We keep hearing from small leather shops and home workers who make belts, straps and bag handles. They need to thin a strap evenly and can't justify a powered machine. I'd like a manual leather splitter that screws to the bench: you pull the strap through by hand and it comes out thinner. Straps are up to 70 mm wide and 5 mm thick, and should finish anywhere from 0.5 to 3 mm, even to about 0.1 mm across the width. People pull forwards and down, 20 to 30 degrees below level, with up to 150 N. It has to open with one hand, at no more than 60 N, to lead in the next strap, then come back to the same thickness. Somebody will also heave or lean on whatever opens it, so allow 150 N there.

It must take the ordinary 18 mm snap-off blade, whole, 100 x 18 x 0.5 mm, ground on both faces, because customers can buy that anywhere. It goes on a wooden bench with wood screws up to 4.5 mm. Keep it within 165 mm wide, 140 deep and 110 high, open or closed, and under 1.2 kg so the postage stays sensible. Hands and leather are often damp, so apart from the blade nothing the leather touches may rust or leave colour on it.

We'd make about 3,000 a year, and I want it to cost us no more than 35 dollars, assembled. We're a general metal-goods firm: machining, presswork, folding, welding and finishing here, with outside suppliers for castings, mouldings, extrusions, profile cutting, springs and catalogue parts.

---

**What the strap asks for**

The strap needs an edge and a backing surface, with a gap between them equal to the finished thickness. At 150 N and 30 degrees below level, the pull has a downward part of 75 N, which tries to open that gap. The forward part tries to push the blade out of its seat. The gap must also open past 5 mm and return to its setting.

If the gap is set only by screws, every strap means winding them out and back. Opening by 8.5 mm on a 0.8 mm pitch is more than ten turns, and the setting is lost. So I separate the two jobs: a sprung handle opens the gap, and two screws decide where it comes back to.

**Which side of the gap moves**

I could swing the blade or the backing. A blade on a swinging arm tilts with the arm, so each thickness has its own cutting angle, and the cutting force runs through the pivots. A round roller doesn't care about tilt. I fix the blade and swing a roller below it.

The handle is a U whose arms pass outside two uprights. The roller sits 31 mm from the pivot and the middle of the grip 107.5 mm, a ratio of about 3.5. At rest the arms rise at 22.5 degrees and the gap is 0.9 mm. A swing of 16 degrees opens it to 9.4 mm.

One rod across both uprights would be the obvious pivot. But a 3 mm strap pulled at 30 degrees crosses the pivot line between about 36 and 40 mm above the bench, and the pivot is at 37. So each arm gets its own M5 screw, threaded into its upright and locked by a nut on the inside. The arm stays free, with 0.1 mm of play on each side.

**Holding the roller up**

The strap bends over the roller, so with the 75 N comes a rearward push of about 20 N. Together, 31 mm from the pivot, they make up to 2.4 Nm, which the springs must hold. Compression springs under the arms would be about 54 mm long at rest, already squeezed. At 10 mm diameter that is over five diameters, so they need guides. Extension springs need none. I run one each side from a post above the table to a screw 73 mm along the arm.

With 1.4 mm wire, 10 mm outside diameter and 29.75 coils, the rate is about 2.07 N/mm. Each spring is 61 mm free and 76.4 mm fitted, so it pulls 32 N at rest, and 60 N at full opening. Its lever about the pivot is 51 mm at rest and 46 mm open, so the hand force grows more slowly than the pull. Two springs give 3.2 Nm at rest, less about 0.2 for the weight of the handle and roller: 3.0 Nm. That is 28 N at the grip, rising to 50 N.

The posts are fully threaded M5 x 45 screws. Open, the spring bends each one with 52 N at 30 mm above its lock nut: 52 x 30 / 7.5 mm³ gives about 210 MPa, against 450 for A2-70. Music wire is stronger than stainless spring wire and cheaper; it stays outside the strap's path, so zinc plating will do. Each arm has only this one anchor hole. With the screw 10.5 mm nearer the pivot, the springs would hold about 1.2 Nm at the finest gap, half of what a full pull needs; 10.5 mm further out, opening would take 68 N, 8 N too much.

Something must end the stroke. Left to reach the bench, the arms would swing about 38 degrees and each spring would pull some 90 N. I estimate the loops at 1,120 MPa at 60 N, so they would then pass the 1,580 MPa I allow. A 4 mm dowel in each upright catches the arm at 16 degrees.

The stop screws are M5, upright in the table's rear corners, with domed tips on the arms' top edges. One turn changes the gap by about 1.1 mm, so a tenth of a millimetre is about a tenth of a turn. The springs load the threads, and nylon patches hold them while the handle is down.

**Keeping the edge still**

The blade lies on a 3 mm table under a 3 mm clamp plate, held by two M8 button screws. Their shanks stand against the blade's spine, so they square it to the roller and take the forward push. The edge overhangs the table by 8 mm, because the roller reaches 6.5 mm forward of its own axis and needs to pass behind the table.

The arms slope up under the table's rear edge and would hit it, so I bevel the underside at 24 degrees. A flat pad remains over each upright, leaving full plate around the rear table screw.

The roller is 13 mm outside with a 9 mm bore, on a 7 x 11 x 3 mm ball bearing at each end. With 75 N in the middle of 104 mm it bends less than 0.01 mm. A fixed axle between the arms sets their distance.

**Plate, bar and the 35 dollars**

A frame milled from one block, 107 x 28 x 50 mm, starts as 1.2 kg of stainless, and the uprights keep 0.13 kg of it. The cost aim rules that out, and 3,000 a year doesn't repay dies. One U folded from 3 mm sheet is cheap, but its walls can't take screws in their ends, and the pivot thread would have under four pitches. So I use laser-cut 304 plate: 6 mm for the uprights, 3 mm for base, table and clamp plate. A 6 mm base would add 0.34 kg and break the mass limit.

The uprights' ends are milled to equal height, then drilled and tapped. Countersunk M3 screws join the frame; I don't weld, since heat would pull the uprights out of square. The handle is a 5 x 17 mm strip bent twice and drilled afterwards, so that its holes line up. The roller is turned from ground 304 tube, the axle from 303 bar, which cuts more freely. Everything made but the springs is left bare, deburred and passivated, so there is no paint to mark leather. Blade, bearings, dowels, washers and fasteners are bought.

**Putting it together**

Dowels go into the uprights, and the uprights on to the base, screwed from below. The posts are locked in the table, which is then screwed down. Roller, axle and bearings go between the arms as a unit, followed by the axle and anchor screws. The handle is hung on its pivots with nylon washers. Then come stop screws, blade and clamp plate. Each spring is hooked on its anchor first, then stretched on to its post, and nuts keep the loops. Feeler gauges level the gap.

**Against the brief**

- Strap 70 mm wide: met. There is 80.5 mm between the posts and 77 between their heads.
- Strap 5 mm thick: met, 9.4 mm open.
- Finish 0.5 to 3 mm: met, 0.3 to over 7 mm.
- Even to 0.1 mm: to be tested. It depends on setting two screws alike, and there is no scale.
- Pull of 150 N at 20 to 30 degrees: met by calculation. The springs hold 2.8 Nm at the finest gap against 2.4. That allows springs about 13% weak, a tolerance their drawing must still set. A pull steeper than 35 degrees can open it.
- Opening at 60 N or less: met, 50 N at full opening.
- Back to the same thickness: to be tested. The arms return to the same two screws, which only thread friction and the nylon patches keep from turning.
- 150 N on the handle: to be tested. The arms see about 30 MPa, but a lift puts 500 N on each stop screw, and the table is weakest at its screw holes, where its bending must be worked out before release. Leaning on the open handle puts about 370 N on each dowel.
- Blade and bench screws: met. The whole 100 mm blade has 111 mm between the stop screws, and 5 mm bench holes pass 4.5 mm screws.
- Size: met without the guard, 148 wide (limit 165), 98 high (110), 120 deep at rest and 126 pressed (140). The guard must stay within the same limits.
- Mass: to be weighed with the guard; about 1.0 kg without it.
- No rust or colour on leather: met, bare stainless throughout the strap's path. The plated springs and the steel bearings, outside that path, may rust in time.
- 35 dollars: not costed; that has to be done, guard included, before release. Cut plate, threads straight in the table and music wire serve it.

I accept some weak spots. The M8 screws have only 2.4 pitches of thread in the table; I estimate it strips near 8 kN, against 1.9 kN in use. Only friction holds the blade sideways. The arms turn directly on their screws. A handle let go from open hits the stop screws with about 1.2 J (4.2 Nm mean over 16 degrees), so it should be eased up. Whether such blows shift the setting stays open until it is tried.

What I can't accept is a need still missed: the edge is bare, and a handle let go drives the roller up at it while fingers may be leading in a strap. Before release, a fixed stainless guard must keep fingers off the edge and out of the gap from front and rear, and be tried with 70 mm straps, one 5 mm thick and one thin and limp, pulled at 20 and at 30 degrees; it will use some of the 0.2 kg left and add to the cost. Its openings still have to be worked out: the strap must enter at the rear and leave below the table, and the shaving must rise over the clamp plate, with no room for a finger wherever the handle stands. The model doesn't have this guard yet.

design.py (build123d, millimetres) builds the pieces and their assembly, and ends with product, the parts list, where each made piece names the folder of its shop programs. Its other words: bodies: what moves as one, the first standing still; joins: how the copies of a body hold; joints: a tree, each at 0 in the pose drawn; after: joints that move first; holds_by: the pair that keeps a setting, or hand, or load; loose: taken away before the rest moves; stops: copies that meet at the end of a range; springs: their two ends; order: each copy with the way it comes from, and how far; show: about six seconds of the product at work; stands: false if it is held, hung or bolted down; mounted: what a wall, door or bench holds; comes_out: pulls right out; in_place: wound, tied or threaded where it sits; carries: the load of its use; yearly: how many are made in a year; spec: the ratings, loads, sizes and flows of such a product.

FILE: design.py
"""Manual bench leather splitter: a strap is pulled between a fixed snap-off blade and a roller on a sprung handle."""
from math import cos, degrees, radians, sqrt, tan

from build123d import *


# Standard fasteners, by thread
PITCH = {3: 0.5, 4: 0.7, 5: 0.8, 8: 1.25}
TAP_DRILL = {d: round(d - pitch, 1) for d, pitch in PITCH.items()}
CLEAR = {3: 3.4, 4: 4.3, 5: 5.3, 8: 9}
CAP = {4: (7, 3), 5: (8.5, 4)}  # ISO 4762: head, key
SUNK = {3: (6.72, 2), 4: (8.96, 2.5)}  # ISO 10642: head, key
NUT = {4: (7, 3.2), 5: (8, 4.7)}  # ISO 4032: flats, height
LOCK_NUT_H, LOCK_NUT_HEX = 5, 3.2  # low nylon-insert nuts, M4 and M5
WASHER_D, WASHER_T = 10, 1  # nylon, between upright and arm
SCREW_POINT = 0.6

# Base
PLATE = 3
BASE_W, BASE_D, BASE_R = 148, 98, 6
BENCH_HOLE, BENCH_X, BENCH_Y = 5, 134, 80
FRONT = -40  # front faces of uprights, table and clamp plate

# Uprights
UPRIGHT_T, UPRIGHT_D, UPRIGHT_H, UPRIGHT_X = 6, 28, 50, 50.5
UPRIGHT_TOP, UPRIGHT_KNEE, UPRIGHT_KNEE_R = 23, 27, 30  # the rear edge leans away from the roller
UPRIGHT_IN, UPRIGHT_OUT = UPRIGHT_X - UPRIGHT_T / 2, UPRIGHT_X + UPRIGHT_T / 2
FOOT_Y = (FRONT + 5, FRONT + UPRIGHT_D - 5)  # two screws from below into each upright
FRAME_THREAD, FRAME_SCREW_L, FRAME_SINK = 3, 8, 7
FRAME_SUNK = (FRAME_SINK - SUNK[FRAME_THREAD][0]) / 2  # the heads lie just under the surface, clear of bench and blade
FRAME_TAP_DEPTH, FRAME_DRILL_DEPTH = 7, 9
PIVOT_Y, PIVOT_Z, PIVOT_THREAD, PIVOT_SCREW_L = -33.5, 37, 5, 18
PIVOT_PLAY = 0.1  # on each side of an arm: the nut locks its screw in the upright's thread and leaves the arm free
PIN_D, PIN_L, PIN_Y = 4, 8, -18  # a dowel under each arm ends the stroke, before the springs overstretch or reach the edge
PIN_HOLE, PIN_DEPTH, PIN_DRILL, PIN_DRILL_DEPTH = PIN_D - 0.02, 4.5, 3.8, 5  # blind, in the outer face

# Blade table
TABLE_W, TABLE_D, TABLE_R = 127, 27, 5
TABLE_Z, TABLE_REAR = PLATE + UPRIGHT_H, FRONT + TABLE_D
SEAT_Z = TABLE_Z + PLATE
TABLE_BEVEL, TABLE_LAND = 24, 0.6  # the rear underside is bevelled to clear arms and strap
TABLE_BEVEL_D = (PLATE - TABLE_LAND) / tan(radians(TABLE_BEVEL))
TABLE_PAD_W = 7  # the bevel leaves a flat pad over each upright, so the rear screw has full plate all round
TABLE_SCREW_Y = (-27.5, -20)  # the rear screw, under the clamp plate, takes the lift of the stop screw beside it
POST_Y, POST_THREAD, POST_L, POST_HEAD_ROOM = -34, 5, 45, 0.5  # cap screws from below, which leave 80.5 between them
POST_X = UPRIGHT_IN - POST_HEAD_ROOM - CAP[POST_THREAD][0] / 2
STOP_X, STOP_Y, STOP_THREAD, STOP_L = 58, -20.5, 5, 16  # never tightened: each bears 80 N on the table's 3 mm of thread
STOP_TIP_R = 4  # a domed tip, so that no rim digs into the sloping arm

# Blade: the standard 18 mm snap-off strip, 100 x 18 x 0.5, ground on both faces, with its edge over the roller's crest; it has no guard
BLADE_L, BLADE_W, BLADE_T, BLADE_GRIND = 100, 18, 0.5, 2.5
BLADE_SLANT, BLADE_HOLE, BLADE_SCORES, BLADE_STEP = 30, 5, 7, 10
EDGE_Y, EDGE_Z = -5, SEAT_Z + BLADE_T / 2

# Clamp plate
CLAMP_W, CLAMP_D, CLAMP_R, CLAMP_BEVEL, CLAMP_LAND = 106, 28, 3, 30, 0.4
CLAMP_REAR = FRONT + CLAMP_D
NOTCH_X, NOTCH_D = 36, 12.5
HEEL = 7.5  # the plate stands on this front strip and on the blade, and each screw's head reaches over both
CLAMP_X, CLAMP_THREAD, CLAMP_SCREW_L = 28.5, 8, 8  # short, to clear the strap; at 3 Nm each pulls 1.9 kN on 3 mm of thread, which strips at 7.9 kN
CLAMP_Y = EDGE_Y - BLADE_W - CLAMP_THREAD / 2  # the screws back the blade's spine

# Handle: y runs along the arms from the pivot, z across them
ARM_T, ARM_W, ARM_L, ARM_BEND_R = 5, 17, 110, 6.5
ARM_NOSE, ARM_NOSE_R = 8, (1, 4)  # radii of the lower and the upper corner
ARM_ANGLE, ARM_SWING = 22.5, 16  # the gap is 0.9 at rest, and 9.4 with the arms on their dowels
ARM_IN = UPRIGHT_OUT + WASHER_T + PIVOT_PLAY
ARM_OUT = ARM_IN + ARM_T
PIVOT_HOLE, AXLE_AT = 5.1, 31
ANCHOR_AT, ANCHOR_UP = 73, 4  # 10.5 nearer, the springs would give way to a full pull; 10.5 further, opening would take 68 N
ANCHOR_THREAD, ANCHOR_L = 4, 16

# Roller: a tube on two ball bearings and a through axle, which is screwed between the arms and sets their distance
ROLLER_D, ROLLER_BORE, ROLLER_GAP, CHAMFER = 13, 9, 1, 0.2
ROLLER_L = 2 * (ARM_IN - ROLLER_GAP)
BEARING_BORE, BEARING_D, BEARING_W, BEARING_RING = 7, 11, 3, 8.2  # bearing MR117ZZ
SEAT_D, JOURNAL_D = BEARING_D - 0.01, BEARING_BORE - 0.02  # the outer rings are tight, the inner rings slide
AXLE_D, AXLE_L, END_FLOAT = 8, 2 * ARM_IN, 0.2  # the float lies between shoulders and inner rings, so no screw or press loads the balls
JOURNAL_L = ROLLER_GAP + BEARING_W + END_FLOAT / 2
AXLE_THREAD, AXLE_SCREW_L, AXLE_SINK, AXLE_TAP_DEPTH, AXLE_DRILL_DEPTH = 4, 10, 10, 8, 10.5
AXLE_SUNK = (AXLE_SINK - SUNK[AXLE_THREAD][0]) / 2

# Extension springs of zinc-plated music wire, without initial tension; the odd quarter turn crosses their loops. They are drawn as tubes
# Each pulls 32 N at rest and 60 N open: 3.0 Nm holds the roller up against the 2.4 Nm of a 150 N pull, 30 degrees downward
WIRE, SPRING_D, COILS = 1.4, 10, 29.75
POST_LOOP_L, ANCHOR_LOOP_L = 10, 8  # how far the full loops reach beyond the coils; open, they bear 1120 MPa, 53% of the wire's strength
POST_LOOP_SET = 23  # degrees to the coils: this loop lies level between its nuts, and rocks 7 degrees each way at most
SPRING_FREE = (COILS + 1) * WIRE + POST_LOOP_L + ANCHOR_LOOP_L  # stretched by 15 at rest
LOOP_Z, POST_ROOM, ANCHOR_ROOM = 91, 3.5, 2.5  # the room between the two nuts that keep a loop

STRAP_W, STRAP_T, STRAP_X, STRAP_SLOPE = 40, 4, 3, 20
STRAP_FRONT, STRAP_WHOLE, STRAP_RAMP, STRAP_REAR, STRAP_PULL = 136, 86, 26, 48, 25
SHAVING_L, SHAVING_RISE, SHAVING_R, SHAVING_TIP = 64, 17, 12, 0.5

SIDES = (-1, 1)
ABOVE = (Align.CENTER, Align.CENTER, Align.MIN)
FLIP = Rot(180, 0, 0)
PIVOT = Pos(0, PIVOT_Y, PIVOT_Z)
ARM = PIVOT * Rot(ARM_ANGLE, 0, 0)
AXLE = (ARM * Pos(0, AXLE_AT, 0)).position
LOOP_X = ARM_IN - NUT[ANCHOR_THREAD][1] - ANCHOR_ROOM / 2
EDGE = Vector(0, EDGE_Y, EDGE_Z)
GAP = (EDGE - AXLE).length - ROLLER_D / 2
CUT = Pos(STRAP_X) * Pos(EDGE) * Rot(STRAP_SLOPE, 0, 0)  # where the edge stands in the strap


def both(x, y):
    return [(side * x, y) for side in SIDES]


def outward(x, y=0, z=0, on=ARM):
    """A place on each side, x out from the middle, with its z pointing outward."""
    return [on * Pos(side * x, y, z) * Rot(0, side * 90, 0) for side in SIDES]


FOOT_HOLES, TABLE_HOLES = ([at for y in rows for at in both(UPRIGHT_X, y)] for rows in (FOOT_Y, TABLE_SCREW_Y))
POSTS, STOP_HOLES, CLAMP_HOLES = both(POST_X, POST_Y), both(STOP_X, STOP_Y), both(CLAMP_X, CLAMP_Y)
TABLE_THREADS = {STOP_THREAD: STOP_HOLES, CLAMP_THREAD: CLAMP_HOLES}
ARM_HOLES = [(0, 0, PIVOT_HOLE), (ANCHOR_AT, ANCHOR_UP, CLEAR[ANCHOR_THREAD])]


def spring_ends(side):
    """The loops bear on the far sides of post and anchor screw."""
    post, anchor = Vector(side * POST_X, POST_Y, LOOP_Z), (ARM * Pos(side * LOOP_X, ANCHOR_AT, ANCHOR_UP)).position
    way = (anchor - post).normalized()
    return post - way * (POST_THREAD + WIRE) / 2, anchor + way * (ANCHOR_THREAD + WIRE) / 2


def arm_z(y, across, swing):
    """The height at y of a line that runs along the arms, so far above their middle."""
    angle = radians(ARM_ANGLE - swing)
    return PIVOT_Z + across / cos(angle) + (y - PIVOT_Y) * tan(angle)


def stop_tip_z(swing=0):
    return arm_z(STOP_Y, ARM_W / 2 + STOP_TIP_R, swing) - STOP_TIP_R


PIN_Z = arm_z(PIN_Y, -(ARM_W + PIN_D) / 2, ARM_SWING)
SPRING_L = (spring_ends(1)[1] - spring_ends(1)[0]).length


def make_base():
    with BuildPart() as base:
        with BuildSketch():
            RectangleRounded(BASE_W, BASE_D, BASE_R)
            with GridLocations(BENCH_X, BENCH_Y, 2, 2):
                Circle(BENCH_HOLE / 2, mode=Mode.SUBTRACT)
        extrude(amount=PLATE)
        with Locations([Pos(at) * FLIP for at in FOOT_HOLES]):
            CounterSinkHole(CLEAR[FRAME_THREAD] / 2, FRAME_SINK / 2, counter_sink_angle=90)
    return base.part


def make_right_upright():
    with BuildPart() as upright:
        with BuildSketch(Plane.YZ) as outline:
            Polygon((0, 0), (UPRIGHT_D, 0), (UPRIGHT_D, UPRIGHT_KNEE), (UPRIGHT_TOP, UPRIGHT_H), (0, UPRIGHT_H), align=None)
            fillet(outline.vertices().sort_by_distance((UPRIGHT_D, UPRIGHT_KNEE))[0], UPRIGHT_KNEE_R)
            with Locations((PIVOT_Y - FRONT, PIVOT_Z - PLATE)):
                Circle(PIVOT_THREAD / 2, mode=Mode.SUBTRACT)
        extrude(amount=UPRIGHT_T / 2, both=True)
        with Locations(*[(0, y - FRONT, UPRIGHT_H) for y in TABLE_SCREW_Y], *[Pos(0, y - FRONT) * FLIP for y in FOOT_Y]):
            CounterBoreHole(TAP_DRILL[FRAME_THREAD] / 2, FRAME_THREAD / 2, FRAME_TAP_DEPTH, FRAME_DRILL_DEPTH)
        with Locations(Pos(UPRIGHT_T / 2, PIN_Y - FRONT, PIN_Z - PLATE) * Rot(0, 90, 0)):
            CounterBoreHole(PIN_DRILL / 2, PIN_HOLE / 2, PIN_DEPTH, PIN_DRILL_DEPTH)
    return upright.part


def make_left_upright():
    return mirror(make_right_upright(), Plane.YZ)


def make_table():
    with BuildPart() as table:
        with BuildSketch() as outline:
            with Locations((0, FRONT + TABLE_D / 2)):
                Rectangle(TABLE_W, TABLE_D)
            fillet(outline.vertices().group_by(Axis.Y)[0], TABLE_R)
            for d, places in (*TABLE_THREADS.items(), (CLEAR[POST_THREAD], POSTS)):
                with Locations(places):
                    Circle(d / 2, mode=Mode.SUBTRACT)
        extrude(amount=PLATE)
        with BuildSketch(Plane.YZ):
            Polygon((TABLE_REAR - TABLE_BEVEL_D, 0), (TABLE_REAR, 0), (TABLE_REAR, PLATE - TABLE_LAND), align=None)
        extrude(amount=TABLE_W / 2, both=True, mode=Mode.SUBTRACT)
        with Locations(both(UPRIGHT_X, TABLE_REAR - TABLE_BEVEL_D / 2)):
            Box(TABLE_PAD_W, TABLE_BEVEL_D, PLATE, align=ABOVE)
        with Locations([(*at, PLATE) for at in TABLE_HOLES]):
            CounterSinkHole(CLEAR[FRAME_THREAD] / 2, FRAME_SINK / 2, counter_sink_angle=90)
    return table.part


def clamp_outline():
    with BuildSketch() as outline:
        with Locations((0, FRONT + CLAMP_D / 2)):
            Rectangle(CLAMP_W, CLAMP_D)
        with Locations(both(CLAMP_W / 2, FRONT)):
            Rectangle(CLAMP_W - 2 * NOTCH_X, 2 * NOTCH_D, mode=Mode.SUBTRACT)
        fillet(outline.vertices().sort_by(Axis.Y)[:-2], CLAMP_R)
        with Locations(CLAMP_HOLES):
            Circle(CLEAR[CLAMP_THREAD] / 2, mode=Mode.SUBTRACT)
    return outline.sketch


def make_clamp_plate():
    foot = BLADE_T + CLAMP_LAND
    with BuildPart() as plate:
        extrude(clamp_outline(), amount=PLATE)
        with Locations((0, FRONT + HEEL + CLAMP_D / 2)):
            Box(CLAMP_W, CLAMP_D, BLADE_T, align=ABOVE, mode=Mode.SUBTRACT)
        with BuildSketch(Plane.YZ):  # the shaving rides up this bevel
            Polygon((CLAMP_REAR, foot), (CLAMP_REAR, PLATE), (CLAMP_REAR - (PLATE - foot) / tan(radians(CLAMP_BEVEL)), PLATE), align=None)
        extrude(amount=CLAMP_W / 2, both=True, mode=Mode.SUBTRACT)
    return plate.part


def make_handle():
    with BuildPart() as handle:
        with BuildSketch():
            RectangleRounded(2 * ARM_OUT, 2 * ARM_L, ARM_BEND_R + ARM_T)
            RectangleRounded(2 * ARM_IN, 2 * (ARM_L - ARM_T), ARM_BEND_R, mode=Mode.SUBTRACT)
            split(bisect_by=Plane.XZ.offset(ARM_NOSE), keep=Keep.BOTTOM)
        extrude(amount=ARM_W / 2, both=True)
        for corner, radius in zip((0, -1), ARM_NOSE_R):
            fillet(handle.edges().filter_by(Axis.X).group_by(Axis.Y)[0].group_by(Axis.Z)[corner], radius)
        with BuildSketch(Plane.YZ):
            for y, z, d in ARM_HOLES:
                with Locations((y, z)):
                    Circle(d / 2)
        extrude(amount=ARM_OUT, both=True, mode=Mode.SUBTRACT)
        with Locations(outward(ARM_OUT, AXLE_AT, on=Location())):
            CounterSinkHole(CLEAR[AXLE_THREAD] / 2, AXLE_SINK / 2, ARM_T, counter_sink_angle=90)
    return handle.part


def make_roller():
    with BuildPart() as roller:
        Cylinder(ROLLER_D / 2, ROLLER_L)
        with Locations(Pos(0, 0, ROLLER_L / 2), FLIP * Pos(0, 0, ROLLER_L / 2)):
            CounterBoreHole(ROLLER_BORE / 2, SEAT_D / 2, BEARING_W)
        rims = roller.edges().filter_by(GeomType.CIRCLE).group_by(Axis.Z)
        chamfer(rims[0] + rims[-1], CHAMFER)
    return roller.part


def make_axle():
    with BuildPart() as axle:
        Cylinder(JOURNAL_D / 2, AXLE_L)
        chamfer(axle.edges().filter_by(GeomType.CIRCLE), CHAMFER)
        Cylinder(AXLE_D / 2, AXLE_L - 2 * JOURNAL_L)
        with Locations(Pos(0, 0, AXLE_L / 2), FLIP * Pos(0, 0, AXLE_L / 2)):
            CounterBoreHole(TAP_DRILL[AXLE_THREAD] / 2, AXLE_THREAD / 2, AXLE_TAP_DEPTH, AXLE_DRILL_DEPTH)
    return axle.part


def make_ring(outside, bore, height, edge=0):
    with BuildPart() as ring:
        Cylinder(outside / 2, height, align=ABOVE)
        Hole(bore / 2)
        if edge:
            chamfer(ring.edges().filter_by(GeomType.CIRCLE), edge)
    return ring.part


def make_spring():
    return make_ring(SPRING_D, SPRING_D - 2 * WIRE, SPRING_L)


def make_blade():
    slant = BLADE_W * tan(radians(BLADE_SLANT))
    with BuildPart() as blade:
        with BuildSketch():
            Polygon((-BLADE_L / 2, 0), (slant - BLADE_L / 2, -BLADE_W), (BLADE_L / 2, -BLADE_W), (BLADE_L / 2, 0), align=None)
            with Locations((BLADE_L / 2 - BLADE_W / 2, -BLADE_W / 2)):
                Circle(BLADE_HOLE / 2, mode=Mode.SUBTRACT)
        extrude(amount=BLADE_T)
        with BuildSketch(Plane.YZ):
            Polygon((0, BLADE_T / 2), (0, BLADE_T), (-BLADE_GRIND, BLADE_T), align=None)
            Polygon((0, BLADE_T / 2), (-BLADE_GRIND, 0), (0, 0), align=None)
        extrude(amount=BLADE_L / 2, both=True, mode=Mode.SUBTRACT)
        with Locations([(BLADE_STEP * (k + 1) - BLADE_L / 2, 0, BLADE_T) for k in range(BLADE_SCORES)]):
            Box(0.3, 3 * BLADE_W, 0.2, rotation=(0, 0, BLADE_SLANT), mode=Mode.SUBTRACT)
    return blade.part


def make_strap():
    whole = STRAP_WHOLE - STRAP_FRONT
    with BuildPart() as strap:
        with BuildSketch(Plane.YZ):
            Polygon((-STRAP_FRONT, 0), (STRAP_REAR, 0), (STRAP_REAR, GAP), (whole + STRAP_RAMP, GAP), (whole, STRAP_T), (-STRAP_FRONT, STRAP_T), align=None)
        extrude(amount=STRAP_W / 2, both=True)
    return strap.part


def make_shaving():
    t, bend = STRAP_T - GAP, STRAP_SLOPE + SHAVING_RISE
    knee = (t * tan(radians(bend / 2)), t)
    lifted = [Vector(p).rotate(Axis.Z, -bend) for p in ((STRAP_RAMP - SHAVING_L, t), (-SHAVING_L, SHAVING_TIP), (-SHAVING_L, 0))]
    with BuildPart() as shaving:
        with BuildSketch(Plane.YZ) as side:
            Polygon((0, 0), (STRAP_REAR, 0), (STRAP_REAR, t), knee, *lifted, align=None)
            fillet(side.vertices().sort_by_distance(knee)[0], SHAVING_R)
        extrude(amount=STRAP_W / 2, both=True)
    return shaving.part


def make_screw(d, length, head, key, socket, dome=0, tip=0):
    """head: the corners of its half section, from the shank to the axis; dome rounds the last slope, and tip the point."""
    end, point = (0, -length), (d / 2, (tip - sqrt(tip**2 - d**2 / 4) if tip else SCREW_POINT) - length)
    with BuildPart() as screw:
        with BuildSketch(Plane.XZ):
            with BuildLine():
                Polyline(*head[-2:], end)
                RadiusArc(end, point, -tip) if tip else Polyline(end, (d / 2 - SCREW_POINT, -length), point)
                Polyline(point, *head[:-2])
                RadiusArc(*head[-3:-1], -dome) if dome else Line(*head[-3:-1])
            make_face()
        revolve()
        with BuildSketch(Plane.XY.offset(head[-1][1])):
            RegularPolygon(key / 2, 6, major_radius=False)
        extrude(amount=-socket, mode=Mode.SUBTRACT)
    return screw.part


def make_cap_screw(d, length, tip=0):
    r, key = CAP[d][0] / 2, CAP[d][1]
    return make_screw(d, length, [(d / 2, 0), (r, 0), (r, 0.9 * d), (0.9 * r, d), (0, d)], key, 0.55 * d, tip=tip)


def make_sunk_screw(d, length):
    r, key = SUNK[d][0] / 2, SUNK[d][1]
    return make_screw(d, length, [(d / 2, d / 2 - r), (r, 0), (0, 0)], key, 0.44 * d)


def make_clamp_screw():  # ISO 7380 M8
    return make_screw(CLAMP_THREAD, CLAMP_SCREW_L, [(CLAMP_THREAD / 2, 0), (7, 0), (7, 0.7), (3, 4.4), (0, 4.4)], key=5, socket=2.6, dome=7)


def make_pin():
    with BuildPart() as pin:
        Cylinder(PIN_D / 2, PIN_L, align=ABOVE)
        chamfer(pin.edges().filter_by(GeomType.CIRCLE), 0.1 * PIN_D)
    return pin.part


def make_nut(d, lock=False):
    flats, height = NUT[d][0], LOCK_NUT_HEX if lock else NUT[d][1]
    with BuildPart() as nut:
        Cylinder(0.6 * flats, height, align=ABOVE)
        chamfer(nut.edges().filter_by(GeomType.CIRCLE), 0.11 * flats)
        with BuildSketch():
            RegularPolygon(flats / 2, 6, major_radius=False)
        extrude(amount=height, mode=Mode.INTERSECT)
        if lock:
            Cylinder(0.47 * flats, LOCK_NUT_H, align=ABOVE)
            fillet(nut.edges().sort_by(Axis.Z)[-1], 0.6)
        Hole(d / 2)
    return nut.part

if __name__ == "__main__":
    frame_screw, post_nut = make_sunk_screw(FRAME_THREAD, FRAME_SCREW_L), make_nut(POST_THREAD)
    post_nut_z = (SEAT_Z, LOOP_Z - POST_ROOM / 2 - NUT[POST_THREAD][1], LOOP_Z + POST_ROOM / 2)
    bearings = outward(ROLLER_L / 2 - BEARING_W, AXLE_AT)
    assembly = Compound(children=[
        Location() * make_base(),  # Base-1
        Pos(-UPRIGHT_X, FRONT, PLATE) * make_left_upright(),  # Left upright-1
        Pos(UPRIGHT_X, FRONT, PLATE) * make_right_upright(),  # Right upright-1
        *[at * make_pin() for at in outward(UPRIGHT_OUT - PIN_DEPTH, PIN_Y, PIN_Z, on=Location())],  # Stop pin
        *[Pos(*at, FRAME_SUNK) * FLIP * frame_screw for at in FOOT_HOLES],  # Frame screw
        Pos(0, 0, TABLE_Z) * make_table(),  # Table-1
        *[Pos(*at, SEAT_Z - FRAME_SUNK) * frame_screw for at in TABLE_HOLES],  # Frame screw
        Pos(0, EDGE_Y, SEAT_Z) * make_blade(),  # Blade-1
        Pos(0, 0, SEAT_Z) * make_clamp_plate(),  # Clamp plate-1
        *[Pos(*at, SEAT_Z + PLATE) * make_clamp_screw() for at in CLAMP_HOLES],  # Clamp screw
        *[Pos(*at, TABLE_Z) * FLIP * make_cap_screw(POST_THREAD, POST_L) for at in POSTS],  # Spring post
        *[Pos(*at, z) * post_nut for z in post_nut_z for at in POSTS],  # Post nut
        *[Pos(*at, stop_tip_z() + STOP_L) * make_cap_screw(STOP_THREAD, STOP_L, STOP_TIP_R) for at in STOP_HOLES],  # Stop screw
        ARM * make_handle(),  # Handle-1
        *[at * make_cap_screw(PIVOT_THREAD, PIVOT_SCREW_L) for at in outward(ARM_OUT + PIVOT_PLAY, on=PIVOT)],  # Pivot screw
        *[at * make_ring(WASHER_D, CLEAR[PIVOT_THREAD], WASHER_T) for at in outward(UPRIGHT_OUT, on=PIVOT)],  # Pivot washer
        *[at * FLIP * make_nut(PIVOT_THREAD, lock=True) for at in outward(UPRIGHT_IN, on=PIVOT)],  # Pivot nut
        Pos(AXLE) * Rot(0, 90, 0) * make_roller(),  # Roller-1
        *[at * make_ring(BEARING_D, BEARING_RING + 0.2, BEARING_W, edge=0.15) for at in bearings],  # Bearing outer ring
        *[at * make_ring(BEARING_RING, BEARING_BORE, BEARING_W, edge=0.15) for at in bearings],  # Bearing inner ring
        Pos(AXLE) * Rot(0, 90, 0) * make_axle(),  # Axle-1
        *[at * make_sunk_screw(AXLE_THREAD, AXLE_SCREW_L) for at in outward(ARM_OUT - AXLE_SUNK, AXLE_AT)],  # Axle screw
        *[at * make_cap_screw(ANCHOR_THREAD, ANCHOR_L) for at in outward(ARM_OUT, ANCHOR_AT, ANCHOR_UP)],  # Anchor screw
        *[at * FLIP * make_nut(ANCHOR_THREAD) for at in outward(ARM_IN, ANCHOR_AT, ANCHOR_UP)],  # Anchor nut
        *[at * FLIP * make_nut(ANCHOR_THREAD, lock=True) for at in outward(LOOP_X - ANCHOR_ROOM / 2, ANCHOR_AT, ANCHOR_UP)],  # Anchor lock nut
        *[Plane(a, x_dir=Axis.Z.direction.cross(b - a), z_dir=b - a).location * make_spring() for a, b in map(spring_ends, SIDES)],  # Spring
        CUT * Pos(0, 0, -GAP) * make_strap(),  # Strap-1
        CUT * make_shaving(),  # Shaving-1
    ])


def made(folder, material="stainless steel 304", finish="stainless steel"):
    return {"folder": folder, "material": material, "finish": finish}


def a2(name):
    return {"bought": name, "finish": "stainless steel"}


def thread(d, start, end, at=(0, 0), male=False):
    return {"male": male, "d": d, "pitch": PITCH[d], "from": [*at, start], "to": [*at, end]}


def leather(layer):
    return {"bought": f"leather strap {STRAP_W} x {STRAP_T}, {layer}", "material": "leather", "finish": "#d9997a leather", "prop": True}


def pair(*names):
    return [f"{name}-{k}" for name in names for k in (1, 2)]


def from_above(copies, travel=20):
    return {"put": copies, "from": [0, 0, 1], "travel": travel}


def from_sides(*names, inside=False):
    return [{"put": [f"{name}-{k}" for name in names], "from": [-side if inside else side, 0, 0], "travel": 25} for k, side in enumerate(SIDES, 1)]


def stop_turn(swing):
    return 360 * (stop_tip_z() - stop_tip_z(swing)) / PITCH[STOP_THREAD]


UPRIGHTS, STOPS = ("Left upright-1", "Right upright-1"), ("left stop", "right stop")
NARROWEST, WIDER = 1.2, 4  # the handle's swings, up and down, to gaps of 0.3 and 3
BEARING = {"bought": f"ball bearing MR117ZZ {BEARING_BORE} x {BEARING_D} x {BEARING_W}", "material": "bearing steel 100Cr6", "finish": "steel"}

product = {
    "name": "Manual leather splitter",
    "yearly": 3000,
    "pieces": {
        "Base": made("base"),
        "Left upright": made("left_upright"),
        "Right upright": made("right_upright"),
        "Table": {**made("table"), "threads": [thread(d, 0, PLATE, at) for d, places in TABLE_THREADS.items() for at in places]},
        "Clamp plate": made("clamp_plate"),
        "Handle": made("handle"),
        "Roller": made("roller"),
        "Axle": made("axle", "stainless steel 303"),
        "Spring": made("spring", "spring steel", "zinc steel"),
        "Blade": {"bought": f"snap-off blade {BLADE_L} x {BLADE_W} x {BLADE_T}, hardened and ground", "material": "tool steel O1", "finish": "steel", "grams": 6},
        "Frame screw": a2(f"ISO10642 M{FRAME_THREAD}x{FRAME_SCREW_L}"),
        "Clamp screw": a2(f"ISO7380 M{CLAMP_THREAD}x{CLAMP_SCREW_L}"),
        "Spring post": {**a2(f"socket cap screw M{POST_THREAD}x{POST_L}, A2-70, threaded to the head"), "threads": [thread(POST_THREAD, 0, -POST_L, male=True)]},
        "Post nut": a2(f"ISO4032 M{POST_THREAD}"),
        "Stop screw": a2(f"ISO4762 M{STOP_THREAD}x{STOP_L} with domed tip and nylon locking patch"),
        "Stop pin": a2(f"ISO2338 {PIN_D}x{PIN_L}"),
        "Pivot screw": a2(f"ISO4762 M{PIVOT_THREAD}x{PIVOT_SCREW_L}"),
        "Pivot washer": {"bought": f"NYLON M{PIVOT_THREAD}"},
        "Pivot nut": {**a2(f"nylon-insert nut DIN 985 M{PIVOT_THREAD}"), "threads": [thread(PIVOT_THREAD, 0, LOCK_NUT_H)]},
        "Axle screw": a2(f"ISO10642 M{AXLE_THREAD}x{AXLE_SCREW_L}"),
        "Anchor screw": a2(f"ISO4762 M{ANCHOR_THREAD}x{ANCHOR_L}"),
        "Anchor nut": a2(f"ISO4032 M{ANCHOR_THREAD}"),
        "Anchor lock nut": a2(f"ISO10511 M{ANCHOR_THREAD}"),
        "Bearing outer ring": BEARING,
        "Bearing inner ring": BEARING,
        "Strap": leather("the layer that is kept"),
        "Shaving": leather("the layer that is split off"),
    },
    "bodies": {
        "frame": ["Base-1"],
        "handle": ["Handle-1", "Axle-1", *pair("Axle screw", "Bearing inner ring", "Anchor screw", "Anchor nut", "Anchor lock nut")],
        "roller": ["Roller-1", *pair("Bearing outer ring")],
        "left stop": ["Stop screw-1"],
        "right stop": ["Stop screw-2"],
        "strap": ["Strap-1"],
    },
    # The blade has no join: the clamp plate holds it by friction
    "joins": [
        *[[copy, "Roller-1", "press"] for copy in pair("Bearing outer ring")],
        *[[pin, upright, "press"] for pin, upright in zip(pair("Stop pin"), UPRIGHTS)],
        *[[f"Post nut-{k + n}", f"Spring post-{k}", "glue"] for k in (1, 2) for n in (2, 4)],
    ],
    "joints": [
        {"name": "handle", "type": "hinge", "on": "frame", "moves": "handle", "at": PIVOT.position, "axis": [-1, 0, 0],
         "range": [-NARROWEST, ARM_SWING], "after": dict.fromkeys(STOPS, stop_turn(-NARROWEST))},
        {"name": "roller", "type": "hinge", "on": "handle", "moves": "roller", "at": AXLE, "axis": [1, 0, 0]},
        # A turn changes the gap by about 1.1, up to 7; backed out, the screws leave the arms on the table's bevel at a gap of 0.2.
        # Their threads lock themselves under the springs' load, and the nylon patches keep them set while the handle is down.
        *[{"name": name, "type": "screw", "on": "frame", "moves": name, "at": [*at, SEAT_Z], "axis": [0, 0, -1], "pitch": PITCH[STOP_THREAD],
           "range": [-1800, 1800], "after": {"handle": ARM_SWING}, "comes_out": True, "holds_by": [screw, "Table-1"]}
          for name, screw, at in zip(STOPS, pair("Stop screw"), STOP_HOLES)],
        {"name": "pull", "type": "slide", "on": "frame", "moves": "strap", "at": CUT.position, "axis": -CUT.y_axis.direction, "range": [0, STRAP_PULL], "loose": True},
    ],
    "stops": [{"joint": "handle", "at": at, "between": ["Handle-1", copy]} for at, name in ((-NARROWEST, "Stop screw"), (ARM_SWING, "Stop pin")) for copy in pair(name)],
    "springs": [{"copy": f"Spring-{k}", "from": ["frame", a], "to": ["handle", b]} for k, (a, b) in enumerate(map(spring_ends, SIDES), 1)],
    "order": [
        {"put": ["Base-1"]},
        *[{"group": name, "steps": [{"put": [upright]}, pin]} for name, upright, pin in zip(("left", "right"), UPRIGHTS, from_sides("Stop pin"))],
        from_above(["@left"]),
        from_above(["@right"]),
        {"put": [f"Frame screw-{k}" for k in (1, 2, 3, 4)], "from": [0, 0, -1], "travel": 15},
        {"group": "table", "steps": [{"put": ["Table-1"]}, {"put": pair("Spring post"), "from": [0, 0, -1], "travel": 50}, from_above(pair("Post nut"), 50)]},
        from_above(["@table"]),
        from_above([f"Frame screw-{k}" for k in (5, 6, 7, 8)]),
        from_above(["Post nut-3", "Post nut-4"]),
        {"group": "handle", "steps": [
            {"put": ["Handle-1"]},
            {"group": "roller", "steps": [{"put": ["Roller-1"]}, {"put": ["Axle-1"], "from": [1, 0, 0], "travel": 115}, *from_sides("Bearing outer ring", "Bearing inner ring")]},
            from_above(["@roller"], 30),
            *from_sides("Axle screw"),
            *from_sides("Anchor screw"),
            *from_sides("Anchor nut", inside=True),
        ]},
        {"put": ["@handle"], "from": ARM.y_axis.direction, "travel": 100},
        {"put": pair("Pivot washer"), "from": [0, -1, 0], "travel": 20},
        *from_sides("Pivot screw"),
        *from_sides("Pivot nut", inside=True),
        from_above(pair("Stop screw")),
        from_above(["Blade-1"]),
        from_above(["Clamp plate-1"], 10),
        from_above(pair("Clamp screw")),
        from_above(pair("Spring")),  # each is hooked over its anchor screw first, then stretched onto its post
        from_above(["Post nut-5", "Post nut-6"]),
        *from_sides("Anchor lock nut", inside=True),
        {"put": ["Strap-1"], "in_place": "threaded"},
        {"put": ["Shaving-1"], "in_place": "threaded"},  # it goes in as part of the strap, and the edge splits it off
    ],
    "show": [
        {"move": {"handle": ARM_SWING}, "seconds": 1},
        {"move": {"handle": 0}, "seconds": 1},
        {"move": {"pull": STRAP_PULL, "roller": degrees(2 * STRAP_PULL / ROLLER_D)}, "seconds": 2.5},
        {"move": {"handle": WIDER, **dict.fromkeys(STOPS, stop_turn(WIDER))}, "seconds": 1.5},
    ],
    "carries": [{"on": ["Blade-1"], "newtons": 150, "way": [0, -1, 0]}, {"on": ["Roller-1"], "newtons": 75}],  # a pull of 150 N, 30 degrees downward
    "stands": False,
    "mounted": ["Base-1"],
    # Pressing the handle takes 28 to 50 N; a hand's full force comes when it is lifted against the stop screws, or leant on over the dowels
    "spec": {"size": [BASE_W, None, 100], "grams": 1200,
             "loads": [{"on": "Handle-1", "newtons": 150, "way": ARM.z_axis.direction, "at": (ARM * Pos(0, ARM_L - ARM_T / 2, 0)).position},
                       {"joint": "handle", "newtons": 150}]},
}
